**Kick-off: tote-handling tower robot**

A warehouse operator wants to fill shelves above hand height without widening its aisles. It needs a driverless tower robot that takes totes from shelves, carries a batch and puts them back. We'll build 300 a year.

**Loads.** Totes of 600 × 400 × 280 mm, and cartons equally long, 300 to 400 mm wide and 250 to 300 mm high; 30 kg each. Eight travel on board, besides the one being handled.

**Site**
- Aisles are 1,000 mm between shelf edges. Both sides are served without leaving the aisle.
- Shelf surfaces lie 450 to 4,200 mm up, with 400 mm clear above. Loads stand lengthwise into the shelf, flush with its edge, 100 mm apart, with 50 mm free behind.
- Doorways are 5.5 m high. The vehicle turns round in a 2.0 m cross aisle.
- Dry concrete, −20 to +30 °C.
- Existing chargers press two sprung pads, 20 × 40 mm and 80 mm between centres, against a surface 20 to 30 mm above the floor: 48 V, 40 A. The vehicle parks within 5 mm across and 25 mm along.

**Performance**
- 1.2 m/s between picks; lowest to highest shelf in 6 s.
- 48 V supply; main drives rated at 3,700 W together at most.
- Two hours' work between charges.
- 550 kg at most, empty.
- People are protected to ISO 3691-4.
- Drive tyres and the lifting motor are changed on site, with the tower standing.

**Money and means.** Factory cost aim: 20,000 dollars. We are a sheet-metal and frame shop. Our machines take blanks up to 3 m long, and special tools may cost 25,000 dollars in all.

---

## What the aisle dictates

Shelf edges stand 500 mm from the aisle's middle, so a flush 600 mm tote has its centre at 800 mm. The handling device must reach that far to either side, and also serve the stock on board. Eight loads of 30 kg on board and one in hand make 270 kg, much of it high up. The hard cases are a stop with full trays, and a sideways pull at the top shelf.

## Main choices

| Question | Chosen | Alternative, and why it loses |
|---|---|---|
| Serving both sides | Fork turns ±95° | Vehicle turns: its 1.76 m circle doesn't fit a 1.0 m aisle |
| Moving a load | Side arms drag it over a fixed floor | Telescopic table: 30 kg at 800 mm puts 235 N m sideways on the mast |
| Columns | Aluminium extrusion, 4,658 long | Bent steel: 3 m blanks put a joint in the roller track. Steel tube 160 × 90 × 4: about 71 kg against 41, before guide rails |
| Lift | Two toothed belts | Screw of 32 mm lead: 1,875 rpm for 1 m/s, but a slender 4.6 m screw whirls near 200 |
| Drive wheels | On rocking arms | Fixed wheels between castors: a dip can unload a tyre |

The fork stands ahead of a two-column mast and eight trays behind it, at a pitch of 490. The fork turns within a radius of 444, inside the aisle's 500.

## Keeping grip under a changing load

The drive wheels sit at mid-length, so the vehicle turns about its middle. Each wheel is 160 behind an arm's pivot and a castor 430 ahead. The tyre thus takes 430/590 = 73% of the pivot's load: about 1,300 N empty and 1,750 N laden.

A 1.5 m/s² stop of about 768 kg needs 1,152 N. The motors' peak gives 2 × 70 N m / 0.09 m = 1,556 N. Friction is the limit: an estimated 0.35 with the fork leading, but 0.56 with laden trays leading, 0.58 if they hold full-length cartons, which stand 25 further back, and 0.60 if totes have slid to the rear stops, 51 further back. With the trays leading, the robot therefore brakes at 0.9 m/s², which asks 0.60 × 0.9 / 1.5 = 0.36 at most, and drives at 1.2 m/s, to stop in 0.8 m.

With the fork above 1.5 m, speed is held to 0.3 m/s and braking to 0.5 m/s².

## Lifting 110 kg on two belts

Carriage and fork come to about 80 kg, so with a load the belts hold 110 × 9.81 = 1,080 N. The 1.5 kW motor gives 1,500 W / 1 m/s × 0.87 = 1,300 N. Its 12 N m brake holds 12 × 15 / 0.0509 = 3,536 N.

The overhung carriage, fork and load put about 510 N m on the rollers. Each of the four tracks has pairs 310 and 234 apart, so a roller takes 510 / (4 × 0.544) = 234 N on average. The mast top leans forward by an estimated 4 mm; a camera on the fork sees the load's true place.

A plain keyed shaft drives both pulleys. It can be pushed out sideways under the standing mast, which frees the motor. Lock pins hold the carriage meanwhile.

## Turning and reaching

The turn drive gives 75 N m through 30:1 and a 22:110 belt. Fork and load have about 5.5 kg m²; reaching 90°/s in 0.3 s takes 29 N m.

Each arm has two stages of 450, so the tips travel 900. A reeved belt doubles the middle stage's stroke, and one hexagon shaft drives both arms. Dragging 30 kg at a friction of 0.3 takes about 90 N; the tips have 200 N.

At the top shelf the fingers pull 4.42 m above the floor. A limit of 800 N m against tipping leaves 800 / 4.42 = 181 N there.

The fork's floor doesn't slide out, but two fixed lips under its wear strips reach 100 ahead of its mouth. Without them, the floor's ramp would start 285 from the turning axis. A tote's base, 274 long ahead of its centre, would then end at 559 as the centre reached the ramp: only 59 beyond the shelf edge. With the lips the ramp starts at 385 and the base ends at 659, 159 beyond the edge, so an evenly filled tote doesn't drop. The lips' corners turn within 437, inside the fork's 444.

A steel bar of 20 × 10 stiffens each lip, on posts 262 and 300 from the axis. Half of a 30 kg load at the ramp bends it with 147 N × 0.085 m = 12.5 N m, or 52 MPa beside a screw hole.

A right-and-left screw sets the gap between the arms' guide strips from 482 to 252. The strips pass 21 from a load and close to 7. Fingers then swing behind it. Each has its own pivot in bronze bushes, so its motor gives torque only.

## Seeing under the deck

Two 270° scanners stand on one diagonal. They look out at 188 above the floor through a slot from 180 to 197, which runs all round between skirts and decks.

## Pieces at 300 a year

| Family | Material | Process and its demands |
|---|---|---|
| Chassis plates, rails | S235 | Laser, weld; mast seats faced afterwards |
| Skirts, decks, trays | DC01 | Laser, bend; straight lips and open corners on the decks, rolled corners on the end skirts |
| Crossbars | S235 | Sawn tube |
| Floor lips' bars | S235 | Sawn flat bar, drilled |
| Columns | 6063-T6 | One extrusion die; screw ports in the section; too long for our 3 m machines, so the extruder must cut and drill them |
| Carriage plate, fork base, telescope stages | 6061-T6 | Laser-cut plate |
| Sliders, belt clamps | 6061-T6 | Milled from two sides |
| Rims, bearing cups | 6061-T6 | Seat and face turned in one chucking |
| Arm walls, shroud | 5052-H32 | Laser, bend |
| Lift shaft, pins | C45 | Turned from bright bar |
| Guide and wear strips | POM | Milled or laser-cut; slots let the guide strips shrink in the cold |
| Charging contacts | Copper | Laser, silver plating |
| Light lenses | PC | One mould |

The cost aim and tool limit decide this: two shaped tools, laser-cut, sawn or machined stock for the rest, and bought motors, bearings, rails, belts, scanners and drivers.

## Power and moving cables

A 48 V, 40 Ah pack lies at the rear as a counterweight. An energy chain on each side of the mast follows the carriage. Cables pass the turning ring as a loose coil of nearly four turns, so ±95° only opens or closes it.

## Assembly and service

Weld the chassis and face the four mast seats; fit the running gear and electronics. Join columns, crossbars and the seven upper trays into a mast, hoist it on and shim it plumb. Lay in the lift drive, thread the belts and bolt on the carriage, then the fork from its own bench, and on it the lips' bars, the floor and the wear strips. Skins come last; the lowest tray goes on once the decks and hoods beneath it are in place.

For a tyre, jack up that side and remove its skirt and the door in the rail. The wheel comes out sideways.

## Check against the brief

| Target | Verdict |
|---|---|
| Load sizes | Met: the arms' gap covers 300 to 400; fingers bear 209 to 234 above the floor |
| 30 kg, eight on board | Layout met; strength, and the hold on cartons, to be tested |
| 1,000 aisle, both sides | Met: 886 wide over screw heads, 888 as the fork turns; 56 a side, which lane error and mast sway must not use up |
| Flush loads | Met: 900 travel for 800; arms need 78 beside a load and 15 behind |
| 400 clear above | Met: raised fingers reach 346, or 351 as a load is lifted |
| Shelves 450 to 4,200 | Met: 417 to 4,625 between the lift's end switches |
| Doorway, cross aisle | Met: 5,000 high; 1,755 turning circle |
| 1.2 m/s | Met only with the fork below 1.5 m, at 1.5 m/s (1.2 with trays leading); missed above that, at 0.3 m/s, so the fork must come down before longer drives, 3 s from the top shelf; the buyer has yet to agree |
| 6 s lift | Met: about 4.5 s for 3.75 m, with 132 mm near the bottom at 0.2 m/s and the rest at 1 m/s |
| 48 V, 3,700 W | Met: 1,500 + 2 × 750 + 400 + 200 + 100 |
| Two hours | To be tested: 1,920 Wh allows a mean of 960 W, less in the cold; the duty cycle must be worked out |
| 550 kg | Met on estimate: 438 budgeted, but the pieces add up to about 498; to be weighed, and lightened if over |
| Charger | Met: contacts 80 apart, faces 24 above the floor, 36 × 100 where the pads need 30 × 90 |
| −20 to +30 °C | To be tested, once all cold ratings are checked. The wear strips need slots too: from 20 °C they shrink 87 × 10⁻⁶ × 605 × 40 = 2 mm more than the floor |
| ISO 3691-4 | To be tested, after protective fields and performance levels are worked out; people can't pass in 56 a side, so the buyer must mark the aisles as hazard zones |
| Service with the tower standing | Met by layout: the 180 wheel has a way of 190, the 30 shaft a hole of 45; the shaft needs 850 free beside the robot, and the lowest tray comes off before the motor |
| 20,000 dollars, tools | Not costed; laser-cut blanks, bought units and only two shaped tools serve it; parts and tools need quotes |

**Still open**
- Even a friction of 0.36 may not be there on a frosted floor; laden stops with trays leading need trials, and gentler braking if the tyres slide.
- Above a friction of about 0.6, a full load on the top shelf won't move; the buyer must tell us his shelves' friction.
- The fixed floor needs the shelf within 244 of its lips' ends, for an evenly filled tote. The aisle takes 85; the other 159 must cover lane errors and off-centre contents. A load that is further off than that could fall: the buyer must limit the offset, or the floor must slide out.
- Every load drops behind the 4 mm ridge at a tray's front. The trays leave 608 between ridge and rear stop; with 50 less, a carton of 600 would lie on the ridge, and only friction would keep it from sliding forward. A tote, whose base reaches 274 ahead of its centre and whose wall 278 behind it, has 56 of play in return, against which only friction holds it. At the rear stop it takes 831 of the arms' 900 to fetch.
- Crossbar screws hold by only 8 mm in the aluminium columns, at 9 N m; that joint needs testing, and thread inserts if it strips. A carton's centre lies 125 behind the columns and turns each bar with 30 × 9.81 × 0.125 = 37 N m; a tote's at the rear stop lies 151 behind them, which makes 30 × 9.81 × 0.151 = 44 N m.

design.py (build123d, millimetres) builds the pieces and their assembly, and ends with product, the parts list, where each made piece names the folder of its shop programs. Its other words: bodies: what moves as one, the first standing still; joins: how the copies of a body hold; joints: a tree, each at 0 in the pose drawn; stops: copies that meet at the end of a range; couples: gears, screws, belts and cables; rolls: how it runs on the floor; cables: drawn only; order: each copy with the way it comes from, and how far; show: about six seconds of the product at work; along: threaded on before the wire is fixed; carries: the load of its use; yearly: how many are made in a year; spec: the ratings, loads, sizes and flows of such a product; turn: leaves its place by turning; drives: what moves each axis; tools: tool points with their payload. Part 1 of 6:

FILE: design.py
"""Tote-handling tower robot: differential-drive chassis, two-column mast with eight buffer trays, and a turning telescopic fork.

The origin lies on the floor under the middle of the drive axle. The fork is at -y, the trays are at +y.
"""
import math
from functools import cache

from build123d import *


SIDES = (1, -1)


def mirrored(spots):
    return [(s * a, b) for s in SIDES for a, b in spots]


def corners(a, b, centre=(0, 0)):
    return [(centre[0] + s * a, centre[1] + t * b) for s in SIDES for t in SIDES]


def grid(firsts, seconds):
    return [(a, b) for a in firsts for b in seconds]


def polar(radius, angle, centre=(0, 0)):
    return (centre[0] + radius * math.cos(math.radians(angle)), centre[1] + radius * math.sin(math.radians(angle)))


def ring(diameter, count, first=0):
    return [polar(diameter / 2, first + 360 * k / count) for k in range(count)]


CLEAR = {3: 3.4, 4: 4.5, 5: 5.5, 6: 6.6, 8: 9, 10: 11, 12: 13.5}  # clearance holes, ISO 273
PITCH = {3: 0.5, 4: 0.7, 5: 0.8, 6: 1, 8: 1.25, 10: 1.5, 12: 1.75}  # coarse threads, ISO 261
HEAD_ROOM = 15  # round the head of an M8 cap screw
CLINCH = {4: (5.4, 7.9), 5: (6.4, 8.7)}  # self-clinching nuts: hole, body
CLIP_WALL, CLIP_LEG, CLIP_REACH = 2.3, 1.8, 8  # P-clips: band and liner, both legs, from the cable to the screw
LOOP_D = 7  # the travelling cables, two in each lift chain

# ---- Chassis skin
HALF_W, HALF_L, CORNER_R = 440, 780, 50
SKIN = 2  # skirts and decks
SKIRT_LOW, SKIRT_TOP, SKIRT_SEAM = 30, 180, 590
DECK, LIP_LOW, END_LIP, SIDE_LIP, DECK_SEAM = 225, 197, 293, 640, 76
WELL_X, WELL_FRONT, WELL_Z, HATCH_GAP, HATCH_HALF = 355, -545, 195, 1.5, 220
WELL_PLATE = (HATCH_HALF + HATCH_GAP, WELL_X - HATCH_GAP)  # the fixed floor on each side of the hatch
WELL_PLATE_X = sum(WELL_PLATE) / 2
PULL_D, PULL_DEPTH, PULL_BARB, DECK_PLUG_AT, HATCH_PULLS = 40, 12, 0.3, (160, 668), mirrored([(100, -490)])  # flush pulls
SCAN_Z = 188  # the scanners look through a slot between skirts and decks that runs all round, below the 200 test piece of ISO 3691-4
SLOT_WALL_X, SLOT_FLANGE, SLOT_WALL_SCREWS = 405, 25, (-520, -310, -100, 220, 520)  # the slot's back along the sides
END_WALL = (350, 728, 3)  # its back at the ends: half length, inner face, thickness
CORNER = (HALF_W - CORNER_R, HALF_L - CORNER_R)  # centre of a rounded corner
LIGHT_Z, LIGHT_H, LIGHT_END, LIGHT_SIDE = 161, 22, 120, 60  # lit length beyond the corner's arc, along the end and the side
LENS_T, LENS_H, LENS_SCREW_END, LENS_SCREW_SIDE, LENS_TAB = 2, 34, 165, 78, 11
END_SCREW = (203, 85)
SKIRT_ROWS, WRAP_SCREW_Y, SIDE_SCREW_Y = (70, 160), 609, (-560, 0, 560)
DECK_SCREW_X, FRONT_DECK_Y, REAR_DECK_Y = 389, (-560, -280, 0), (420, 560)
STOP_Z, STOP_WINDOW, STOP_SET = 100, (64, 56), 14  # window in degrees and height; panel from the corner's centre
STOP_T, STOP_FEET = 4, [(31, 12), (31, -12)]
PANEL_HALF, PANEL_SILL, PANEL_DEPTH, PANEL_Z = 185, 140, 22, 161
PANEL_SCREWS = mirrored([(150, PANEL_SILL - 20)])
LAMP_X, BUTTON_X, SOCKET_X = -160, (-100, -25, 145), 50  # the buttons: reset, release, on and off
PANEL_HOLE = 22.3  # IEC 60947-5-1
HANDLE_X, HANDLE_Y, HANDLE_SPAN = 340, 560, 120
BUMPER, BUMPER_Z, BUMPER_LEAD = (370, 14, 5), 34, (100, 44)  # half length, height, thickness

# ---- Frame
FLOOR_Z, FLOOR_T = 40, 5
WEB_X, WEB_T = 228, 6
RAIL_X, RAIL_T, RAIL_L, RAIL_TOP = 430, 8, 628, 177
CASTOR_X, CASTOR_Y, CASTOR_H, CASTOR_D, CASTOR_TRAIL, CASTOR_ROOM = 340, 590, 130, 100, 30, 180
CASTOR_HOLES, CASTOR_PLATE, CASTOR_PLATE_T = corners(40, 30), (52, 42), 8
BRIDGE_X, BRIDGE_T, BRIDGE_HALF = (WEB_X + WEB_T + RAIL_X) / 2, 5, 100
BEAM_W, BEAM_T, BEAM_TOP = 40, 16, 175
LUG = (15, 30, 6)  # length beyond its hole, width, thickness
HATCH_Y = (-500, -110)
SCANNER_AT, SCANNER_HALF, SCANNER_EYE = (400, 740), 28, 66  # the scan plane lies this far above its foot
SCANNER_FEET, SCANNER_PLATE_FEET, SCANNER_PLATE_T = corners(15, 15), mirrored([(15, -33)]), 4
SCANNER_SHELF, SCANNER_BACK = SCAN_Z - SCANNER_EYE - SCANNER_PLATE_T, CASTOR_Y + BRIDGE_HALF - SCANNER_AT[1]
ANTENNA_AT, CORNER_FLANGE = (385, -665), 42  # in the open corner without a scanner
ANTENNA_FEET, BACKING_T = mirrored([(20, 0)]), 4

# ---- Drive wheels and their swing arms
# Each arm is a rocker with a drive wheel behind its pivot and a front castor ahead of it, so the tyres take their share of every tote: 1300 N each when empty, 1750 N when laden.
# A stop at 1.5 m/s2 then asks a friction of 0.35 at most with the fork leading. With laden trays leading it would ask up to 0.60, so that way round the wheels brake at 0.9; no castor lifts
TRACK, WHEEL_D, WHEEL_W, RIM_D = 750, 180, 50, 156
AXLE_Z = WHEEL_D / 2
ARM_X, ARM_T, PILOT_D, DRIVE_FLANGE = 334, 12, 100, (140, 14, 120)  # flange: diameter, thickness, across flats
DRIVE_HOLES = [polar(61, a) for a in (30, 150, 210, 330)]
HUB_FACE, HUB_SPIGOT, SPIGOT_L, RIM_WEB = 52, 50, 4, 8  # the hub's face from the flange
WHEEL_HOLES = ring(74, 6)
PIVOT_Y, PIVOT_Z, PIVOT_D, PIVOT_TUBE, BUSH_D = -160, 140, 20, 36, 23
SWING, SWING_STOP_Y, CASTOR_SEAT_T = 1, -450, 8  # each way, to a stop pin: the wheel follows a dip or a ridge of 6
ARM_PINS = grid((PIVOT_Y, SWING_STOP_Y), (PIVOT_Z,))
PIVOT_FIT, PIVOT_BORE, PIVOT_SPIGOT, PIVOT_WASHER = PIVOT_D - 0.06, 22, 16, (24, 8.4, 2)
# To change a tyre, that side is jacked up and its side skirt and wheel door come off; the wheel is drawn off its spigot, let down by 6 and taken out sideways
DOOR_HALF, DOOR_NECK, DOOR_STEP, DOOR_GAP, DOOR_SCREWS = 118, 74, 150, 0.5, corners(104, 39, (0, 95))
WHEEL_DROP, WHEEL_WAY, DOOR_POST, DOOR_POST_T = 6, 190, (76, 136), 10
TIE_BAR, TIE_Z, TIE_SCREWS = (10, 20), 147, (-104, -84, 62, 82)  # closes the web over a wheel's motor
RELEASE_ARM, RELEASE_AT, RELEASE_FEET = 68, -150, mirrored([(32, 12)])  # a brake's hand release; the lever that pulls both, on the rear mast beam

# ---- Mast; y counts from the columns' rear face
MAST_Y = 240
COLUMN_X, COLUMN_W, COLUMN_D, COLUMN_TOP, HEIGHT = 345, 90, 160, 4860, 5000
COLUMN_WALL, COLUMN_BACK, COLUMN_LIP, COLUMN_WEB = 3, 8, 8, (-98, -95)
ROLLER_D, ROLLER_W, ROLLER_PLAY, ROLLER_SET = 35, 14, 0.8, 0.35  # the overhung fork holds the upper rollers on the lip and the lower on the ledge, and each is set that way
LEDGE_X = 27.5  # lets the left slider float 2 each way
ROLLER_Y = -COLUMN_D + COLUMN_LIP + (ROLLER_D + ROLLER_PLAY) / 2
PORTS, PORT_BOSS, PORT_DEPTH = grid((32, -32), (-14, -86)), 16, 28  # M10 screw ports
BACK_HOLES = (14, -14)  # M8, one diameter deep in the rear wall, tightened to 9 N m
FOOT_T, FOOT_HALF, FOOT_BOLT_X, BEAM_Y = 12, 67, 54, (-145, 105)
MAST_SEAT_T, MAST_SHIM_T, BELT_WAY = 14, 1, 21  # 0.1 to 2 of shims set the mast plumb; the belt's windows clear it by 6 a side
FOOT_LOW = BEAM_TOP + MAST_SEAT_T + MAST_SHIM_T
FOOT_TOP = FOOT_LOW + FOOT_T
FOOT_DOWELS, DOWEL_D = mirrored([(36, BEAM_Y[1])]), 8
GUSSET_T, GUSSET_RIB, GUSSET_HALF, GUSSET_TOP, GUSSET_ROWS = 8, 5, 37, 345, (240, 320)
BUFFER_AT, BUFFER_D, BUFFER_L, BUFFER_STUD = (0, -135), 30, 30, 11
# A lift clamp passes the first switch, which slows the lift to 0.2 m/s, and the second, which stops it, this far before the buffer.
# The lift brakes at 4 m/s2 after 20 ms: 140 from 1 m/s to 0.2, and 9 from there. Its spring brake alone stops the laden fork from 1 m/s in 165
SWITCH_L, SWITCH_HOLE, SWITCH_GAP, SWITCH_Y, SLOW_EARLY, SWITCH_EARLY = 30, 8.5, 1.2, -105.5, 180, 15  # behind the roller track
SWITCH_LEAD, GROMMET_HOLE, FEED_WAY = (-27, -50), 9, (47, 0, 34)  # the notch for the cables: inner side, front, rear
FEED_CLIPS = grid((PORTS[0][1],), range(290, 2541, 450))
CHAIN, CHAIN_BORE, CHAIN_TAB, CHAIN_TOP, CHAIN_LOOP = (18, 20, 16), (12, 16), 1.5, 2626, 720  # lift chain: width, height, end link; its fixed end and its bend
CHAIN_Y, CHAIN_HOLES = (PORTS[0][1] + PORTS[1][1]) / 2, [(y, CHAIN_TOP + CHAIN[2] / 2) for _, y in PORTS[:2]]
HEAD_T, HEAD_PLATE_T, HEAD_BEAM_T, HEAD_BEAM = 4, 8, 3, (-150, -10, 4930, 4985)  # the plate bears 3 kN on its buffer; beam: front, rear, bottom, top
HEAD_BEAM_HOLES = grid((-125, -35), (4950,))
LIFTING_EYE, LIFTING_EYE_D = (-27, 4978), 14  # for the shackles that hoist the mast
HEAD_CAP_T, HEAD_CAP_LOW, HEAD_CAP_HOLES = 1.5, COLUMN_TOP - 30, mirrored([(33, COLUMN_TOP - 15)])
HEAD_CAP_PLAY, HEAD_CAP_NOTCH = 1, (20, 15)  # play behind the coated cheeks; half width and depth of the notch that the top side roller enters as the buffers give
COVER_X, COVER_FRONT, COVER_FLANGE, COVER_KNEE, COVER_TOP = 413, -205, 41, 2680, 2830
COVER_SCREW_X, COVER_POSTS = 381, grid((PORTS[1][1],), (260, 2780))
COVER_SLOT = 8.5  # the lower post screw locates a side cover; its other screws sit in upright slots of this length, under their heads
HOOD_TOP, HOOD_REAR, HOOD_STEP, HOOD_T, HOOD_SCREW_X = 320, 135, 222, 1.5, 150
HOOD_SEAM, HOOD_LAP = -40, 25  # the rear half laps over the front half
FOOT_COVER = (404, 44, 368)  # outer side, front, top
FOOT_COVER_SCREWS = (260, 366)
FOOT_FLANGE = 22

# ---- Trays
TRAYS, TRAY_PITCH, TRAY_Z = 8, 490, 430
TRAY_T, TRAY_HALF, TRAY_FRONT, TRAY_REAR, TRAY_GUIDE, TRAY_STOP, TRAY_LIP = 1.5, 206, -222, 430, 40, 30, 32  # the guides meet a tote's lower band, and leave it 4.5 a side
TRAY_EAR, TRAY_FLARE, EAR_SLOPE = 50, 30, (30, 18)  # the ear's tip is cut down: length, drop
RIDGE_FOOT, RIDGE_CREST, RIDGE_H, LEAD_IN = -180, -192, 4, 8  # the ridge keeps a tote on its tray; ramps this deep lead it onto tray and fork
TRAY_SLOTS = mirrored([(70, TRAY_REAR - 60)])
BAR, BAR_WALL, BEARER, BEARER_X = 40, 1.5, (20, 30, 1.5), 185
BEARER_ENDS = (TRAY_FRONT + 18, TRAY_REAR - 10)  # the tray's lip hides the front end
KNEE = (100, 36, 3)  # the gusset under a bearer: length, height, thickness
BAR_NUT, BAR_WASHER, PLUG_WELD = (7, 11), (48, 30, 6), 7  # M5 rivet nut: hole, length; the plate under two screws, and the hole it is welded through
BAR_Z = TRAY_Z - TRAY_T - BEARER[1] - BAR / 2
TOTE = (400, 600, 280)  # Euro container, ISO 3394
TOTE_Y, STOP_TRAY, STOP_DROP = 100, 2, 75

# ---- Toothed belts: pitch, pitch line to land, pitch line to back, tooth height, groove width; ISO 13050
H5M, H8M = (5, 0.57, 1.27, 2.1, 3.2), (8, 0.69, 1.57, 3.4, 5.2)


def pitch_r(form, teeth):
    return form[0] * teeth / (2 * math.pi)


# ---- Lift drive
# With the mast standing, the carriage on its lock pins and the belts slack, the shaft is pushed out through a side rail: then the gearmotor lifts out, and the pulleys roll out to the rear
LIFT_TEETH, LIFT_BELT_W, LIFT_SHAFT, LIFT_CENTRES = 40, 30, (-64, 115), 4816
LIFT_R = pitch_r(H8M, LIFT_TEETH)
IDLER_Z = LIFT_SHAFT[1] + LIFT_CENTRES
BELT_BACK = round(LIFT_SHAFT[0] - LIFT_R - H8M[2], 1)
SHAFT_D, SHAFT_FIT, SHAFT_END, SHAFT_WAY, PULLEY_W, PULLEY_HUB = 30, 29.96, 425, 45, 38, (60, 14)
IDLER_BEARING, SLEEVE_BEARING = (20, 47, 14), (15, 32, 9)  # 6204, 6002
BEARING_GRIP = 0.01  # interference of a pressed ring
HOUSING, HOUSING_SPAN, HOUSING_T, HOUSING_H, HOUSING_HOLE = (148, 80), 117, 14, 31, 16  # flanged bearing unit UCFL206
INSERT, INSERT_SCREW_Z, INSERT_SCREWS = (39.7, 2.1, 40.2), 35.2, (0, 120)  # its inner ring: outside, both ends; its set screws
PAD_T, HOUSING_BOLT = 15, (14, 2)  # thread and pitch
KEY = (8, 7, 50, 4)  # DIN 6885 A: width, height, length, depth in the shaft
KEY_TOP = SHAFT_D / 2 - KEY[3] + KEY[1]
GEARBOX_X, GEARBOX_W, LIFT_MOTOR_AT = 155, 90, (74, 140)
HUB_SCREW = GEARBOX_W / 2 + 10
TORQUE_ARM, TORQUE_ARM_T, TORQUE_BUFFER = 105, 12, (36, 14, 24)  # buffer: diameter, height, spigot
SHAFT_GUARD, SHAFT_GUARD_T, GUARD_POST, GUARD_POSTS = (-222, 104, 42, 12), 2, 100, [(-150, -27), (-150, 27), (93, -27)]  # guard: ends, half width, lip
TIE_SLOTS = grid((-190, -110, -70, -30, 10, 50), (-27,))
JACK_X, COLLAR_D, COLLAR_GAP, AXLE_FIT = 31, 27, 0.7, IDLER_BEARING[0] - 0.02
BELT_SWITCH, BELT_SWITCH_Y, BELT_SWITCH_HOLES = (30, 50, 16), 35, mirrored([(10, 8)])  # under a mast foot; its roller bears on the belt's return run
# Before work under the fork, a lock pin goes through each column below its slider. The pins are kept in the rear mast beam, under the rear hood
LOCK_PIN, LOCK_HOLE, LOCK_AT, LOCK_PARKS = (12, COLUMN_W), 12.2, (-134, 1500), (125, 180)

# ---- Carriage
TURN_Y, FORK_Z = -680, 834  # turning axis from the mast; underside of the fork
LIFT_DOWN, LIFT_UP = -518, 3720
SLIDER_Z, SLIDER_L, SLIDER_HALF, NECK_HALF, SLIDER_STEP, NECK_FRONT, NECK_L = 930, 360, 24.5, 15, -148, -197, 276
ROLLER_ROWS, SIDE_ROLLER_ROW, ROLLER_STUD = (155, 117), 160, 14  # 270 N at most on a roller, with the rated tote
ROLLER_SPOTS = [(ROLLER_Y - e * ROLLER_SET, e * z) for e in SIDES for z in ROLLER_ROWS]
CLAMP_Z, LIFT_CLAMP, LIFT_CLAMP_HOLES = 857, (130, 14), grid((20, -20), (-48, -16, 16, 48))
ANCHOR_T, ANCHOR_HOLES, ANCHOR_WAY = 8, grid((0,), (19, -19)), (26, -99)  # the way through the head plate: half width, rear
SLIDER_BACK = BELT_BACK - ANCHOR_T
SWITCH_LEVELS = [CLAMP_Z + limit + e * (LIFT_CLAMP[0] / 2 - early) for e, limit in ((-1, LIFT_DOWN), (1, LIFT_UP)) for early in (SWITCH_EARLY, SLOW_EARLY)]
SWITCH_SPOTS, GROMMET_SPOTS = grid((SWITCH_Y,), SWITCH_LEVELS), grid(SWITCH_LEAD[1:], SWITCH_LEVELS[1:])
CHEEK_T, CHEEK_LOW, CHEEK_NOSE, CHEEK_WAY = 12, 735, -770, (-265, 785)
CHEEK_X = COLUMN_X - NECK_HALF
NECK_Y, CHEEK_PIN, CLIP_POST = -179, (8, 40), 30
CHEEK_HOLES, CHEEK_PINS, CLIP_HOLES = (grid((NECK_Y,), rows) for rows in ((820, 895, 970), (802, 988), (1025, 1050)))
SLEW = (115, 240, 28, 178)  # crossed roller ring: bore, outside, width, roller circle
SLEW_INNER, SLEW_OUTER = ring(139, 12, 15), ring(217, 12, 15)
RING_WEB, RING_PILOT, RING_H, RING_FACE, RING_LIP, RING_BORE, RING_SEAT = 7, 100, 31, 22, 5, 84, 83
PLATE_T, PLATE_REAR, PLATE_NOSE = 10, 345, -285
PLATE_TOP = FORK_Z - RING_WEB - SLEW[2]
RIB, RIB_Y, RIB_SCREW_X, RIB_CLIP_X = (20, 40), (150, -53), 230, (-260, 260)
PLATE_SCREWS = mirrored([(CHEEK_X - CHEEK_T / 2, y) for y in (325, 220, 80, -20)])
PLATE_WINDOWS = [(-295, -135, -30, 15), (-295, -145, 60, 125), (-245, -60, -175, -120), (60, 245, -175, -120), (-295, -135, 180, 245)]
RING_TEETH, PINION_TEETH, TURN_BELT_TEETH, TURN_BELT_W, TURN_CENTRES = 110, 22, 144, 20, 290
TURN_BELT_Z = FORK_Z - RING_H + RING_FACE / 2
TURN_HOLES, TURN_SLOT = corners(26, 26), 11
TURN_RANGE, TURN_STOP_R, TURN_STOP_ANGLE, TURN_STOP, TURN_PEG = 95, 200, 101, (24, 26), (16, 22)
GUARD, GUARD_H, GUARD_T, GUARD_FOOT = [(124, 100), (36, 332)], 31, 1.5, 16  # the ends of a side wall
# The fork's cables rise through the ring as a loose coil between two clips: 600 long or more, it opens or closes by 7 % as the fork turns
COIL_R, COIL_QUARTERS, COIL_D, COIL_POST, COIL_POSTS = 29, 15, 18, 40, [(115, 46), (67, 70)]  # the posts under the carriage and on the fork

# ---- Fork; y counts from the turning axis, z from its underside
BASE_T, FORK_HALF, FORK_MOUTH, SHROUD_TOP, SHROUD_T, SHROUD_BEND = 8, 313, 315, 338, 3, 4
SHROUD_CORNER, SHROUD_CHAMFER, SHROUD_NOSE, SHROUD_GAP, SHROUD_FLANGE = -293, 43, (175, -350), 6, 26
SHROUD_WINDOW = [(-110, 322, 4), (-55, 285, 4), (155, 285, 4), (195, 322, 4)]
SHROUD_SCREWS, NOSE_SCREWS = grid((297,), (-260, -125, 10, 145, 280)), mirrored([(70, -334)])
POST_ROWS, POST_SPAN, POST_T = (45, 300), 13, 5
LOAD_Z, LOAD_HALF, LOAD_REAR, LOAD_T, WEAR_T, WEAR_X = 86, 160, -325, 3, 5, 120
LOAD_POSTS, LOAD_RAMP = mirrored([(WEAR_X, y) for y in (-305, 60)]), 30
# Two lips carry the wear strips 100 beyond the mouth, so that a tote's base bridges the gap to the shelf with 159 to spare
LIP_REACH, FLOOR_LIP, LIP_POSTS = FORK_MOUTH + 100, (20, 10, 252, 380), mirrored([(WEAR_X, y) for y in (262, 300)])  # the bar under a lip: width, thickness, ends
LIP_POST, FLOOR_HOLES = LOAD_Z - WEAR_T - LOAD_T - FLOOR_LIP[1] - BASE_T, LOAD_POSTS + LIP_POSTS
# Arms
MINI = (15, 10, 16, 32, 59, 25, 40)  # size 15 miniature guide: rail width, rail height, height, carriage width, length, holes, rail pitch
WALL_X, WALL_T, WALL_ENDS, WALL_LOW, WALL_TOP = 299, 5, (-282, 312), 18, 322
MIDDLE_T, MIDDLE_LOW, MIDDLE_TOP, TIP_T, TIP_LOW, TIP_TOP = 8, 118, 250, 6, 133, 289
MIDDLE_X = WALL_X - MINI[2] - MIDDLE_T / 2
TIP_X = MIDDLE_X - MIDDLE_T / 2 - MINI[2] - TIP_T / 2
STAGE, SPACING = 450, 115  # travel of each stage; travel of each arm toward the middle
ARM_RAIL, ARM_RAIL_Y, OUTER_RAIL_Z, INNER_RAIL_Z = 600, 5, 215, 175
ARM_RAIL_HOLES = [ARM_RAIL_Y + MINI[6] * k for k in range(-7, 8, 2)]
WALL_BLOCKS, TIP_BLOCKS = (185, 275), (-265, -175)
BLOCK_HOLES, CARRIAGE_THREAD, CARRIAGE_WASHER = corners(MINI[5] / 2, MINI[5] / 2), 4, 0.5
CROSS_Y, CROSS_X, CROSS_RAIL, CROSS_RAIL_X, WALL_FOOT = (-170, 172), 240, 196, 188, 72
IDLER_RIB = (30, 305)  # an arm wall's front foot runs on as a rib under the idler: width, end
CROSS_HOLES = [CROSS_RAIL_X + MINI[6] * k for k in range(-2, 3)]
STOP_PIN = (6, 20)
CROSS_STOPS = [(CROSS_X + MINI[4] / 2 + 3, CROSS_Y[1] + 12), (CROSS_X - SPACING - MINI[4] / 2 - 3, CROSS_Y[1] + 12)]
ARM_TEETH, ARM_BELT_W, ARM_PULLEY_W, ARM_HUB, ARM_HUB_SCREW = 16, 10, 14, 23, 14
ARM_R = pitch_r(H5M, ARM_TEETH)
HEX_AT, HEX_AF, HEX_HALF, ARM_BELT_X, ARM_IDLER_Y = (-250, 46), 10, 306, 266, 295
SLEEVE_AF, SLEEVE_MOUTH, HEX_LEAD = HEX_AF + 0.1, 5.9, 2
PULLEY_AF, SLEEVE_FLATS, SLEEVE_CORNERS = 13, 12.9, 14.6  # the sleeve drives its pulley by a hexagon; the set screw only keeps it on
CORE_D, CORE_THROW, CORE_COLLAR = 12, 1.5, 3  # eccentric idlers tighten the belts; they stand at the slack end of their setting
CORE_TOP = ARM_PULLEY_W / 2 + 1 + CORE_COLLAR
REEVE_Y, REEVE_Z, WALL_CLAMP_Y, TIP_CLAMP_Y, DOG_Y = (-265, 280), 258, 232, -217, -202
CLAMP, CLAMP_HOLES, PACKING_T = (28, 60, 8), corners(10, 18), 6
DOG_T, DOG_HOLES = 3, grid((-18, 18), (135,))
DOG_Z = HEX_AT[1] + round(ARM_R + H5M[2], 1)
ARM_BUFFER = (15, 20)
ARM_BUFFERS = [(DOG_Y - (CLAMP[1] + ARM_BUFFER[0]) / 2, 90), (DOG_Y + STAGE + (CLAMP[1] + ARM_BUFFER[0]) / 2, 90)]
CUP_D, CUP_T, CUP_HOLES = 54, 12, ring(43, 4, 45)
LEAD_AT, LEAD_D, LEAD, NUT_HOLES = (110, 44), 12, 6, [(13, 0), (-13, 0)]
REACH_FEET, SPACING_FEET = corners(41, 22), corners(29, 15)
GUIDE, GUIDE_Z, GUIDE_HOLES, GUIDE_RAMP = (12, 25, 570), 146, (-230, 0, 230), (35, 10)  # the strips pass over a tray's guides; their ends are ramps
GUIDE_FLOAT, GUIDE_POCKET = (3, 0, 3), (10.5, 6)  # the middle screw locates a strip, and slots let its ends shrink in the cold; a head's pocket: width, depth
HOME_AT, HOLDER, HOLDER_Z, HOLDER_SCREWS = (TIP_X, -268), (22, 8), 111, (-6, 6)  # a switch under the rear end of each tip stage sees that the arm is in
CASE_POST, CASE_T, CASE_Z, CASE_POSTS = 50, 1.5, (19, 70), grid((-60, 235), (43,))  # the case over a drive belt
CASE_X = WALL_X - CASE_POST
SHELF, SHELF_Z, SHELF_ENDS, SHELF_SCREWS = (15, 8), 276, (-270, 296), (-230, 13, 256)  # the arm chain's lower run lies on it
ARM_CHAIN, ARM_CHAIN_BORE, ARM_CHAIN_R, ARM_CHAIN_TAB = (10, 8, 10), (7, 4), 18, 12  # width, height, end link
ARM_CHAIN_X, ARM_CHAIN_Y, ARM_CHAIN_LOOP = WALL_X - SHELF[0] / 2, (278, -163), -235  # the screws of its fixed and moving end; its bend
ARM_CHAIN_Z = [SHELF_Z + SHELF[1] + ARM_CHAIN[1] / 2 + k * 2 * ARM_CHAIN_R for k in (0, 1)]
TOW_T, TOW_HALF, TOW_HOLES = 2, 15, grid((8, -8), (277,))
# Fingers
FINGER_Z, FINGER_L, FINGER_W, FINGER_T, FINGER_SHAFT, FINGER_FLAT = 307, 125, 25, 6, 6, 0.8
# A finger sits on a pivot of its own, in a bush in each cheek: 11 MPa at the peak pull. The motor's shaft has more play in the pivot than the pivot in its bushes, and so gives torque only
FINGER_PIVOT, FINGER_BUSH, FINGER_PLAY, SHAFT_PLAY, FINGER_PILOT, FINGER_SHAFT_L = 9.97, (12, 10, 5), 0.015, 0.08, 1.5, 13
BLOCK_Y, BLOCK_W, BLOCK_L, BLOCK_LOW, BLOCK_CHEEK = 295, 32, 20, -34, 8
SLOT_PLAY, JAW_PLAY = 1, 0.5  # for rolled plate and its coat
BLOCK_SCREWS, FINGER_MOTOR_HOLES, FINGER_FLANGE, FINGER_MOTOR_L = grid((5, 15), (-27,)), mirrored([(12, 12)]), 3, 92

# ---- Electrics; a unit is its centre, width, length, height and plugs
BAY = (185, -725, -125, 5, 6)  # electronics plate: half width, front, rear, thickness, spacers
BAY_Z = FLOOR_Z + BAY[4] + BAY[3]
BAY_SCREWS = grid((170, -170), (-600, -255))
CONTROLLER, CONVERTER, SAFETY = ((-92, -668), 150, 110, 50, 10), ((95, -675), 140, 95, 38, 5), ((-5, -540), 100, 90, 60, 22)
LIFT_DRIVE, WHEEL_DRIVE, FUSE_BOX = ((0, -335), 170, 110, 55, 8), ((100, -180), 130, 85, 35, 8), ((95, -440), 150, 40, 45, 9)
RESISTOR, FLOOR_CAMERA = ((-285, -330), 130, 50, 30, 1), ((0, 0), 60, 60, 60, 1)
CAMERA_POST, CAMERA_WINDOW = 65, (30, 55)  # the lens stands 100 above the floor
TURN_DRIVE, REACH_DRIVE, SPACING_DRIVE = ((170, 270), 110, 70, 35, 4), ((100, -50), 110, 48, 32, 3), ((-78, 245), 70, 48, 32, 3)
JUNCTION = ((225, 50), 110, 70, 45, 11)
FORK_CAMERA, LOAD_SENSOR = ((0, 299), 80, 24, 45, 1), ((-88, -100), 24, 20, 60, 1)
EAR, EAR_T = 7, 3  # a unit's screws stand this far beyond its ends
CONTACTORS, CONTACTOR_EAR = [(92, -540), (152, -540)], 31
STOP_BOARD, FORK_BOARD, BOARD_T, BOARD_POST = ((-125, -470), 100, 110), ((72, 238), 76, 96), 1.6, 10
STOP_PLUGS = [(-26, -46), (4, -46), (42, -24), (42, 24), (-42, -30), (-42, -10), (-42, 10), (-42, 30), (-10, 46), (24, 46)]  # supply, safety controller, two contactors, four lights, mast, CAN
FORK_PLUGS = [(-11, -41), (17, -41), (-14, 41), (12, 41), (32, 0), (-32, 0)]  # supplies and bus, load sensor, reach driver, spacing driver, right fingers, left fingers
BATTERY, STRAP_Y = ((0, 535), 370, 310, 150), (440, 630)
BATTERY_STOP, BATTERY_GAP, STRAP_PAD = (120, 10, 20), 1.5, (3, 2)  # stop: length, thickness, height; foam: free, squeezed
STRAP_SCREW_X, BATTERY_PLUGS, BATTERY_PLUG_Z = BATTERY[1] / 2 + 18, (-70, 0, 70), 95  # bus, charging, power
CONTACT_Y, CONTACT_X, CONTACT, CONTACT_BLOCK = 255, 40, (36, 100, 5), (170, 120, 6)
CONTACT_STUDS, CONTACT_BLOCK_HOLES, CABLE_LUG = (-30, 30), corners(75, 45), (1.5, 16, 18)  # lug: thickness, reach, height
CONTACT_SLEEVE, CONTACT_WASHER = (10, 16, 4), (14, 6.4, 1.5)  # sleeve: shank, flange, its thickness


# ================================================================ Features
PLANE = {"x": Plane.YZ, "y": Plane.XZ, "z": Plane.XY}
WAY = {"x": Vector(1, 0, 0), "y": Vector(0, 1, 0), "z": Vector(0, 0, 1)}
CUT = Mode.SUBTRACT


def across(axis, at):
    """The sketch plane square to an axis; its coordinates are the other two, in the order x, y, z."""
    return PLANE[axis].offset(-at if axis == "y" else at)


def outline(*points):
    """A sketch through (a, b) corners; (a, b, radius) rounds that corner."""
    turns = []
    for before, here, after in zip(points[-1:] + points[:-1], points, points[1:] + points[:1]):
        p, radius = Vector(*here[:2]), here[2] if len(here) > 2 else 0
        back, on = (Vector(*before[:2]) - p).normalized(), (Vector(*after[:2]) - p).normalized()
        half = math.radians(back.get_angle(on)) / 2
        reach = radius / math.tan(half) if radius else 0
        turns.append((p + back * reach, radius and p + (back + on).normalized() * (radius / math.sin(half) - radius), p + on * reach))
    with BuildSketch() as sketch:
        with BuildLine():
            for (start, middle, end), (following, _, _) in zip(turns, turns[1:] + turns[:1]):
                if (end - start).length > 1e-6:
                    ThreePointArc(start, middle, end)
                if (following - end).length > 1e-6:
                    Line(end, following)
        make_face()
    return sketch.sketch


def window(a0, a1, b0, b1, radius=0):
    return outline((a0, b0, radius), (a1, b0, radius), (a1, b1, radius), (a0, b1, radius))


def symmetric(*half):
    """An outline from its half at positive a."""
    return outline(*half, *[(-p[0], *p[1:]) for p in half[::-1]])


def folded(thickness, radius, *path):
    """The section of bent sheet that lies to the left of a path; radius is the inner one, unless a corner gives its own."""
    points = [Vector(*p[:2]) for p in path]
    ways = [(b - a).normalized() for a, b in zip(points, points[1:])]
    near, far = [], []
    for p, given, come, go in zip(points, path, ways[:1] + ways, ways + ways[-1:]):
        inner, turn = given[2] if len(given) > 2 else radius, come.cross(go).Z
        radii = (0, 0) if abs(turn) < 1e-9 else (inner + thickness, inner) if turn > 0 else (inner, inner + thickness)
        q = p + Vector(-come.Y - go.Y, come.X + go.X) * (thickness / (1 + come.dot(go)))
        near.append((p.X, p.Y, radii[0]))
        far.append((q.X, q.Y, radii[1]))
    return outline(*near, *far[::-1])


def slab(axis, start, end, sketch, mode=Mode.ADD):
    extrude(across(axis, min(start, end)) * sketch, amount=abs(end - start), dir=WAY[axis], mode=mode)


def block(x0, x1, y0, y1, z0, z1, mode=Mode.ADD):
    with Locations(((x0 + x1) / 2, (y0 + y1) / 2, (z0 + z1) / 2)):
        Box(abs(x1 - x0), abs(y1 - y0), abs(z1 - z0), mode=mode)


def rods(axis, start, end, d, spots=((0, 0),), mode=Mode.ADD):
    with Locations(*[across(axis, (start + end) / 2).location * Pos(*spot) for spot in spots]):
        Cylinder(d / 2, abs(end - start), mode=mode)


def holes(axis, start, end, d, spots=((0, 0),)):
    rods(axis, start, end, d, spots, CUT)


def tapped(axis, face, depth, d, spots=((0, 0),)):
    """Blind threads from a face; the tap drill goes two pitches deeper."""
    holes(axis, face, face + depth, d, spots)
    holes(axis, face, face + depth + math.copysign(2 * PITCH[d], depth), round(d - PITCH[d], 1), spots)


def sunk(axis, face, way, d, spots):
    """Countersinks for ISO 10642 heads, in a face that looks along way."""
    with Locations(*heads(axis, face, spots, -way)):
        Cone(1.12 * d, d / 2, 0.62 * d, align=(Align.CENTER, Align.CENTER, Align.MIN), mode=CUT)


def turned(*profile, mode=Mode.ADD):
    """A revolve about z of (radius, z) corners."""
    revolve(Plane.XZ * outline(*profile), Axis.Z, mode=mode)


def hexagon(flats):
    with BuildSketch() as sketch:
        RegularPolygon(flats / 2, 6, major_radius=False)
    return sketch.sketch


def frame_size(size, centre=(0, 0)):
    """The section of a servo motor: a square with cut corners."""
    h, c = size / 2, size / 9
    return Pos(*centre) * symmetric((h - c, -h), (h, c - h), (h, h - c), (h - c, h))


def hull(*circles):
    with BuildSketch() as sketch:
        (a, ra), (b, rb) = circles
        apart, heading = math.dist(a, b), math.degrees(math.atan2(b[1] - a[1], b[0] - a[0]))
        spread = math.degrees(math.acos((ra - rb) / apart))
        with BuildLine():
            ThreePointArc(polar(ra, heading + spread, a), polar(ra, heading + 180, a), polar(ra, heading - spread, a))
            Line(polar(ra, heading - spread, a), polar(rb, heading - spread, b))
            ThreePointArc(polar(rb, heading - spread, b), polar(rb, heading, b), polar(rb, heading + spread, b))
            Line(polar(rb, heading + spread, b), polar(ra, heading + spread, a))
        make_face()
    return sketch.sketch


def slots(spots, length, width, turn=0):
    with BuildSketch() as sketch:
        with Locations(*spots):
            SlotOverall(length, width, rotation=turn)
    return sketch.sketch


def toothed(form, teeth):
    """A pulley's section; a tooth lies on the x axis."""
    tip = pitch_r(form, teeth) - form[1]
    with BuildSketch() as sketch:
        Circle(tip)
        with PolarLocations(tip, teeth, start_angle=180 / teeth):
            SlotOverall(2 * form[3] + 0.2, form[4], mode=CUT)
    return sketch.sketch


def belt_loop(form, first, second, centres, count):
    """A belt's section round pulleys of first and second teeth, at the origin and on the x axis."""
    pitch, land, back, height, groove = form
    r1, r2 = pitch_r(form, first), pitch_r(form, second)
    lean = math.asin((r1 - r2) / centres)
    run, wrap = centres * math.cos(lean), r2 * (math.pi - 2 * lean)
    length = 2 * run + wrap + r1 * (math.pi + 2 * lean)

    def point(s, out):
        if s < run:
            return ((r1 + out) * math.sin(lean) + s * math.cos(lean), (r1 + out) * math.cos(lean) - s * math.sin(lean))
        if s < run + wrap:
            return polar(r2 + out, math.degrees(math.pi / 2 - lean - (s - run) / r2), (centres, 0))
        if s < 2 * run + wrap:
            x, y = point(2 * run + wrap - s - 1e-9, out)
            return (x, -y)
        return polar(r1 + out, math.degrees(lean - math.pi / 2 - (s - 2 * run - wrap) / r1))

    tooth = [(-0.46 * groove, -land), (-0.25 * groove, -land - 0.88 * height), (0.25 * groove, -land - 0.88 * height), (0.46 * groove, -land)]
    inside = Wire.make_polygon([point((k + 0.5) * length / count + along, out) for k in range(count) for along, out in tooth])
    return Face(hull(((0, 0), r1 + back), ((centres, 0), r2 + back)).face().outer_wire(), [inside])


def belt_band(width, loop):
    extrude(Pos(0, 0, -width / 2) * loop, amount=width, dir=WAY["z"], clean=False)


def heads(axis, at, spots, way=1):
    """Places on a face square to an axis, each with its z along way."""
    return [Plane(across(axis, at).from_local_coords(spot), x_dir=PLANE[axis].x_dir, z_dir=WAY[axis] * way).location for spot in spots]


def shifted(spots, by):
    return [(a + by[0], b + by[1]) for a, b in spots]


def ears(unit, turn=False):
    """Where the two screws of a boxed unit stand."""
    reach = unit[1] / 2 + EAR
    return shifted([(0, reach), (0, -reach)] if turn else [(reach, 0), (-reach, 0)], unit[0])


def plug_spots(unit):
    """One row of plugs, or two if there are more than twelve."""
    rows = (-20, 20) if unit[4] > 12 else (0,)
    count = unit[4] // len(rows)
    return [(unit[1] * ((k + 0.5) / count - 0.5), y) for y in rows for k in range(count)]


def board_holes(board):
    return corners(board[1] / 2 - 5, board[2] / 2 - 5)


# ================================================================ Frame: a MIG weldment
CONTACT_SPOTS = grid((CONTACT_X, -CONTACT_X), [CONTACT_Y + y for y in CONTACT_STUDS])
STRAP_SCREWS = grid((STRAP_SCREW_X, -STRAP_SCREW_X), STRAP_Y)
STOP_CORNERS = [Pos(s * CORNER[0], -s * CORNER[1]) * Rot(0, 0, 45 - 90 * s) for s in SIDES]  # x points out of the corner
SHAFT_Y = MAST_Y + LIFT_SHAFT[0]
HOUSING_HOLES = [polar(HOUSING_SPAN / 2, a, (SHAFT_Y, LIFT_SHAFT[1])) for a in (45, 225)]
TORQUE_AT, GUARD_SPOTS = (GEARBOX_X, SHAFT_Y + TORQUE_ARM), shifted(GUARD_POSTS, (0, SHAFT_Y))
MAST_BOLTS = grid((FOOT_BOLT_X, -FOOT_BOLT_X), (0,))


def make_floor_plate():
    low, x, y = FLOOR_Z - FLOOR_T, HALF_W - SKIN, HALF_L - SKIN
    with BuildPart() as plate:
        slab("z", low, FLOOR_Z, window(-x, x, -y, y, CORNER_R - SKIN))
        holes("z", low, FLOOR_Z, CASTOR_ROOM, corners(CASTOR_X, CASTOR_Y))
        for s in SIDES:  # wheel wells, and the ways of the charging studs
            slab("z", low, FLOOR_Z, outline(*[(s * a, b, r) for a, b, r in [(306, -120, 10), (410, -120, 10), (410, -82, 3), (HALF_W, -82, 0), (HALF_W, 82, 0), (410, 82, 3), (410, 96, 10), (306, 96, 10)]]), CUT)
            slab("z", low, FLOOR_Z, slots([(s * CONTACT_X, CONTACT_Y)], 92, 32, 90), CUT)
        slab("z", low, FLOOR_Z, slots([FLOOR_CAMERA[0]], 2 * CAMERA_WINDOW[1], 2 * CAMERA_WINDOW[0], 90), CUT)
        holes("z", low, FLOOR_Z, CLEAR[10], [TORQUE_AT])
        holes("z", low, FLOOR_Z, 5, BAY_SCREWS + STRAP_SCREWS + GUARD_SPOTS + shifted(CONTACT_BLOCK_HOLES, (0, CONTACT_Y)) + [tuple((c * Pos(*p)).position)[:2] for c in STOP_CORNERS for p in STOP_FEET])
        holes("z", low, FLOOR_Z, 4, ears(RESISTOR, True) + ears(FLOOR_CAMERA))
    return plate.part


def make_front_web():
    end, well, t = -HALF_L + SKIN, WELL_Z - SKIN, WEB_T / 2
    with BuildPart() as web:
        slab("x", -t, t, outline((end, FLOOR_Z), (-72, FLOOR_Z), (-72, well, 5), (WELL_FRONT - 10, well, 3), (WELL_FRONT - 10, DECK - SKIN, 3), (-END_WALL[1], DECK - SKIN), (-END_WALL[1], 165, 10), (end, 122)))
        slab("x", -t, t, slots([(RESISTOR[0][1], 140), (-640, 180)], 120, 44), CUT)  # cable ways
        holes("x", -t, t, PIVOT_SPIGOT, ARM_PINS)
        holes("x", -t, t, CLEAR[8], grid(TIE_SCREWS[:2], (TIE_Z,)))
    return web.part


def make_rear_web():
    end, seat, t = HALF_L - SKIN, BEAM_TOP - BEAM_T, WEB_T / 2
    step, low = MAST_Y + BEAM_Y[1] + BEAM_W / 2 + 15, LIFT_SHAFT[1] - 20
    with BuildPart() as web:
        slab("x", -t, t, outline((50, FLOOR_Z), (end, FLOOR_Z), (end, 122), (END_WALL[1], 165, 10), (END_WALL[1], DECK - SKIN), (step, DECK - SKIN, 3), (step, seat, 3),
                                 (SHAFT_Y + 20, seat, 3), (SHAFT_Y + 20, low, 20), (SHAFT_Y - 20, low, 20), (SHAFT_Y - 20, seat, 3), (50, seat, 3)))
        slab("x", -t, t, slots([(280, 110), (640, 180)], 120, 44), CUT)  # cable ways
        holes("x", -t, t, CLEAR[8], grid(TIE_SCREWS[2:], (TIE_Z,)))
    return web.part


def make_web_tie():
    t, h = TIE_BAR
    with BuildPart() as tie:
        block(-t / 2, t / 2, TIE_SCREWS[0] - h / 2, TIE_SCREWS[-1] + h / 2, -h / 2, h / 2)
        holes("x", -t / 2, t / 2, 8, grid(TIE_SCREWS, (0,)))
    return tie.part


def rail_length(e, *lightening):
    """The rail from the wheel door to the front (-1) or the rear (1)."""
    t = RAIL_T / 2
    slab("x", -t, t, outline((e * DOOR_HALF, FLOOR_Z), (e * RAIL_L, FLOOR_Z), (e * RAIL_L, RAIL_TOP, 5), (e * DOOR_NECK, RAIL_TOP), (e * DOOR_NECK, DOOR_STEP, 4), (e * DOOR_HALF, DOOR_STEP, 4)))
    slab("x", -t, t, window(*lightening, 75, 140, 25), CUT)
    holes("x", -t, t, 5, grid((e * SIDE_SCREW_Y[-1], e * WRAP_SCREW_Y), SKIRT_ROWS))
    tapped("z", RAIL_TOP, -8, 4, [(0, y) for y in SLOT_WALL_SCREWS if e * y > 0])


def make_front_rail():
    with BuildPart() as rail:
        rail_length(-1, -410, -200)
        holes("x", -RAIL_T / 2, RAIL_T / 2, PIVOT_D, ARM_PINS)
    return rail.part


def make_side_rail():
    with BuildPart() as rail:
        rail_length(1, 280, 470)
        holes("x", -RAIL_T / 2, RAIL_T / 2, SHAFT_WAY, [(SHAFT_Y, LIFT_SHAFT[1])])
    return rail.part


def make_wheel_door():
    """Lies flush between the rails, and joins them."""
    t, g = RAIL_T / 2, DOOR_GAP
    with BuildPart() as door:
        slab("x", -t, t, symmetric((DOOR_HALF - g, FLOOR_Z + g, 2), (DOOR_HALF - g, DOOR_STEP - g, 4), (DOOR_NECK - g, DOOR_STEP - g, 4), (DOOR_NECK - g, RAIL_TOP - g, 2)))
        holes("x", -t, t, 50, mirrored([(45, 105)]))  # to grip it
        holes("x", -t, t, 5, grid((0,), SKIRT_ROWS))
        holes("x", -t, t, CLEAR[8], DOOR_SCREWS)
        sunk("x", t, 1, 8, DOOR_SCREWS)
    return door.part


def door_seat(e, t):
    """Clears the wheel's way out, and takes two screws of its door."""
    holes("x", -t, t, WHEEL_WAY, [(0, AXLE_Z - WHEEL_DROP / 2)])
    holes("x", -t, t, 8, [(y, z) for y, z in DOOR_SCREWS if e * y > 0])


def make_door_post():
    t = DOOR_POST_T / 2
    with BuildPart() as post:
        slab("x", -t, t, outline((-DOOR_POST[0], FLOOR_Z), (-DOOR_POST[0], DOOR_STEP, 3), (-DOOR_POST[1], DOOR_STEP, 10), (-DOOR_POST[1], FLOOR_Z)))
        door_seat(-1, t)
    return post.part

def make_bearing_pad():
    """Carries a bearing of the lift shaft, and the rear end of a wheel door."""
    t, rear = PAD_T / 2, SHAFT_Y + 62
    with BuildPart() as pad:
        slab("x", -t, t, outline((DOOR_POST[0], FLOOR_Z), (SHAFT_Y, FLOOR_Z), (rear, 130, 30), (rear, BEAM_TOP, 15), (SHAFT_Y + 10, BEAM_TOP, 20), (130, DOOR_STEP, 20), (DOOR_POST[0], DOOR_STEP, 3)))
        door_seat(1, t)
        holes("x", -t, t, SHAFT_WAY, [(SHAFT_Y, LIFT_SHAFT[1])])
        holes("x", -t, t, HOUSING_BOLT[0], HOUSING_HOLES)
    return pad.part


SCANNER_HOLES = shifted(SCANNER_PLATE_FEET, (SCANNER_AT[0] - BRIDGE_X, SCANNER_SHELF))


def make_castor_bridge():
    top, half = CASTOR_H + BRIDGE_T, RAIL_X - BRIDGE_X
    with BuildPart() as bridge:
        slab("x", -half, half, folded(BRIDGE_T, 6, (BRIDGE_HALF, FLOOR_Z), (BRIDGE_HALF, top), (-BRIDGE_HALF, top), (-BRIDGE_HALF, FLOOR_Z)))
        holes("z", CASTOR_H, top, CLEAR[8], shifted(CASTOR_HOLES, (CASTOR_X - BRIDGE_X, 0)))
        holes("y", 0, BRIDGE_HALF, 5, SCANNER_HOLES)
    return bridge.part


def make_corner_bracket():
    """Stands ahead of a front castor, and carries the scanner or the antenna."""
    top, half = CASTOR_H + BRIDGE_T, RAIL_X - BRIDGE_X
    with BuildPart() as bracket:
        slab("x", -half, half, folded(BRIDGE_T, 6, (CORNER_FLANGE - BRIDGE_HALF, top), (-BRIDGE_HALF, top), (-BRIDGE_HALF, FLOOR_Z)))
        holes("z", CASTOR_H, top, 5, shifted(ANTENNA_FEET, (ANTENNA_AT[0] - BRIDGE_X, ANTENNA_AT[1] + CASTOR_Y)))
        holes("y", -BRIDGE_HALF, 0, 5, [(-x, z) for x, z in SCANNER_HOLES])
    return bracket.part


def make_mast_beam():
    with BuildPart() as beam:
        block(-RAIL_X, RAIL_X, -BEAM_W / 2, BEAM_W / 2, -BEAM_T, 0)
        holes("z", -BEAM_T, 0, CLEAR[10], mirrored(shifted(MAST_BOLTS, (COLUMN_X, 0))))
        holes("z", -BEAM_T, 0, LOCK_HOLE, grid(LOCK_PARKS, (0,)))
        holes("z", -BEAM_T, 0, 5, shifted(RELEASE_FEET, (RELEASE_AT, 0)))
    return beam.part


def make_mast_seat():
    """Lies on a beam, clear of the scanners' view; all four are faced, tapped and reamed in the welded frame."""
    with BuildPart() as seat:
        block(-FOOT_HALF, FOOT_HALF, -BEAM_W / 2, BEAM_W / 2, 0, MAST_SEAT_T)
        holes("z", 0, MAST_SEAT_T, 10, MAST_BOLTS)
        holes("z", 0, MAST_SEAT_T, DOWEL_D, [(x, 0) for x, _ in FOOT_DOWELS])
    return seat.part


def make_mast_shim():
    """Open to one side, so that it can be changed with the mast in place."""
    with BuildPart() as shim:
        slab("z", 0, MAST_SHIM_T, window(-FOOT_HALF, FOOT_HALF, -BEAM_W / 2, BEAM_W / 2, 3))
        for spots, width in ((MAST_BOLTS, CLEAR[10]), (FOOT_DOWELS, CLEAR[8])):
            slab("z", 0, MAST_SHIM_T, slots([(x, -BEAM_W / 2) for x, _ in spots], BEAM_W + width, width, 90), CUT)
    return shim.part


def make_end_wall():
    """Ties the webs' ends, closes the scan slot and carries a deck."""
    with BuildPart() as wall:
        slab("y", 0, END_WALL[2], window(-END_WALL[0], END_WALL[0], SKIRT_TOP, DECK - SKIN, 3))
    return wall.part


def welded_lug(reach):
    """Its tapped hole stands this far from a web."""
    end, w, t = LUG
    slab("z", -t, 0, outline((reach, -w / 2), (reach, w / 2), (-end, w / 2, 6), (-end, -w / 2, 6)))
    holes("z", -t, 0, 5)


def make_lug():
    with BuildPart() as lug:
        welded_lug(WEB_X - END_SCREW[0])
    return lug.part


def make_well_lug():
    with BuildPart() as lug:
        welded_lug(WELL_PLATE_X - WEB_X - WEB_T)
    return lug.part


# ================================================================ Running gear
def make_castor_plate():
    x, y = CASTOR_PLATE
    with BuildPart() as plate:
        slab("z", -CASTOR_PLATE_T, 0, window(-x, x, -y, y, 8))
        turned((0, 0), (30, 0), (30, -14), (15, -14), (15, -18), (0, -18))
        holes("z", -CASTOR_PLATE_T, 0, CLEAR[8], CASTOR_HOLES)
    return plate.part


def make_castor_fork():
    axle = (CASTOR_TRAIL, CASTOR_D / 2 - CASTOR_H)
    with BuildPart() as fork:
        turned((0, -18.1), (15.1, -18.1), (15.1, -14.1), (36, -14.1), (36, -24), (0, -24))
        slab("x", -7, 7, outline((-30, -24), (34, -24), (axle[0] + 16, axle[1] - 16, 14), (axle[0] - 20, axle[1] - 16, 14)))
        holes("x", -7, 7, 15.1, [axle])
    return fork.part


def make_castor_wheels():
    r = CASTOR_D / 2
    with BuildPart() as wheels:
        turned((0, -30), (30, -30), (32, -33), (r, -33, 4), (r, -7.2, 4), (7.5, -7.2), (7.5, 7.2), (r, 7.2, 4), (r, 33, 4), (32, 33), (30, 30), (0, 30))
    return wheels.part


def make_wheel_gearmotor():
    """In-wheel 16:1 planetary unit with its 750 W servo, brake and encoder; z points out of the robot."""
    d, t, flats = DRIVE_FLANGE
    with BuildPart() as drive:
        rods("z", -t, 0, d)
        block(-d, d, -flats / 2, flats / 2, -t, 0, Mode.INTERSECT)
        turned((0, 0), (PILOT_D / 2, 0), (PILOT_D / 2, 13), (48, 15), (48, HUB_FACE - 10.1), (20.1, HUB_FACE - 10.1), (20.1, 15), (0, 15))
        slab("z", -t - 8, -t, window(-40, 40, -40, 40, 6))
        slab("z", -125, -t - 8, frame_size(80))
        slab("z", -159, -125, window(-39, 39, -39, 39, 12))
        for s in SIDES:  # glands for the power and the encoder lead
            rods("z", -169, -159, 18, [(s * 18, 0)])
        for z in (-131, -159):  # the brake's hand release, and the stop of its Bowden cable
            block(39, RELEASE_ARM + 7, -6, 6, z, z + 5)
        holes("z", -t, 0, CLEAR[8], DRIVE_HOLES)
    return drive.part


def make_wheel_hub():
    end = HUB_FACE + SPIGOT_L
    with BuildPart() as hub:
        turned((0, 15.1), (20, 15.1), (20, HUB_FACE - 10), (48, HUB_FACE - 10), (48, HUB_FACE), (HUB_SPIGOT / 2, HUB_FACE), (HUB_SPIGOT / 2, end - 0.5), (HUB_SPIGOT / 2 - 0.5, end), (0, end))
        holes("z", HUB_FACE - 10, HUB_FACE, 6, WHEEL_HOLES)
    return hub.part


def make_wheel_rim():
    r, w, face, bore = RIM_D / 2, WHEEL_W / 2, ARM_X + HUB_FACE - TRACK / 2, HUB_SPIGOT / 2
    with BuildPart() as rim:
        turned((66, -w), (r - 1, -w), (r, 1 - w), (r, w - 1), (r - 1, w), (66, w), (66, face + RIM_WEB, 1), (bore, face + RIM_WEB), (bore, face + 0.5), (bore + 0.5, face), (66, face, 1))
        holes("z", face, face + RIM_WEB, CLEAR[6], WHEEL_HOLES)
    return rim.part


def make_tyre():
    with BuildPart() as tyre:
        turned((RIM_D / 2 + 0.05, -WHEEL_W / 2), (WHEEL_D / 2, -WHEEL_W / 2, 5), (WHEEL_D / 2, WHEEL_W / 2, 5), (RIM_D / 2 + 0.05, WHEEL_W / 2))
    return tyre.part


def make_swing_arm():
    """Lies in x and y about the wheel's axis; x is the robot's y."""
    nose, heel, seat, t = -CASTOR_Y - CASTOR_PLATE[1], CASTOR_PLATE[1] - CASTOR_Y, CASTOR_H + CASTOR_SEAT_T - AXLE_Z, ARM_T / 2
    pivot, stop = shifted(ARM_PINS, (0, -AXLE_Z))
    with BuildPart() as arm:
        slab("z", -t, t, outline((72, -60, 30), (72, 64, 34), (-60, 64, 100), (PIVOT_Y, 86, 100), (-500, 86, 200), (nose, seat + 18, 6), (nose, seat), (heel, seat), (-485, 20, 60), (-180, 8, 120), (-65, -60, 30)))
        holes("z", -t, t, PILOT_D)
        holes("z", -t, t, PIVOT_TUBE + 0.3, [pivot])
        holes("z", -t, t, round(PIVOT_FIT + 2 * (PIVOT_Y - SWING_STOP_Y) * math.sin(math.radians(SWING)), 1), [stop])
        holes("z", -t, t, 8, DRIVE_HOLES)
    return arm.part


def make_castor_seat():
    """Welded under the nose of a swing arm."""
    x, y = CASTOR_PLATE
    with BuildPart() as seat:
        slab("z", 0, CASTOR_SEAT_T, window(-x - 2, x + 2, -y, y, 8))
        holes("z", 0, CASTOR_SEAT_T, CLEAR[8], CASTOR_HOLES)
    return seat.part


PIVOT_HALF = RAIL_X - BRIDGE_X - 2


def make_pivot_tube():
    r, h, b = PIVOT_TUBE / 2, PIVOT_HALF, BUSH_D / 2
    with BuildPart() as tube:
        turned((b + 0.5, -h), (r, -h), (r, h), (b + 0.5, h), (b, h - 0.5), (b, 0.5 - h))
    return tube.part


def make_pivot_bush():
    with BuildPart() as bush:
        turned((PIVOT_D / 2, -20), (BUSH_D / 2, -20), (BUSH_D / 2, 0), (15, 0), (15, 1.5), (PIVOT_D / 2, 1.5))
    return bush.part
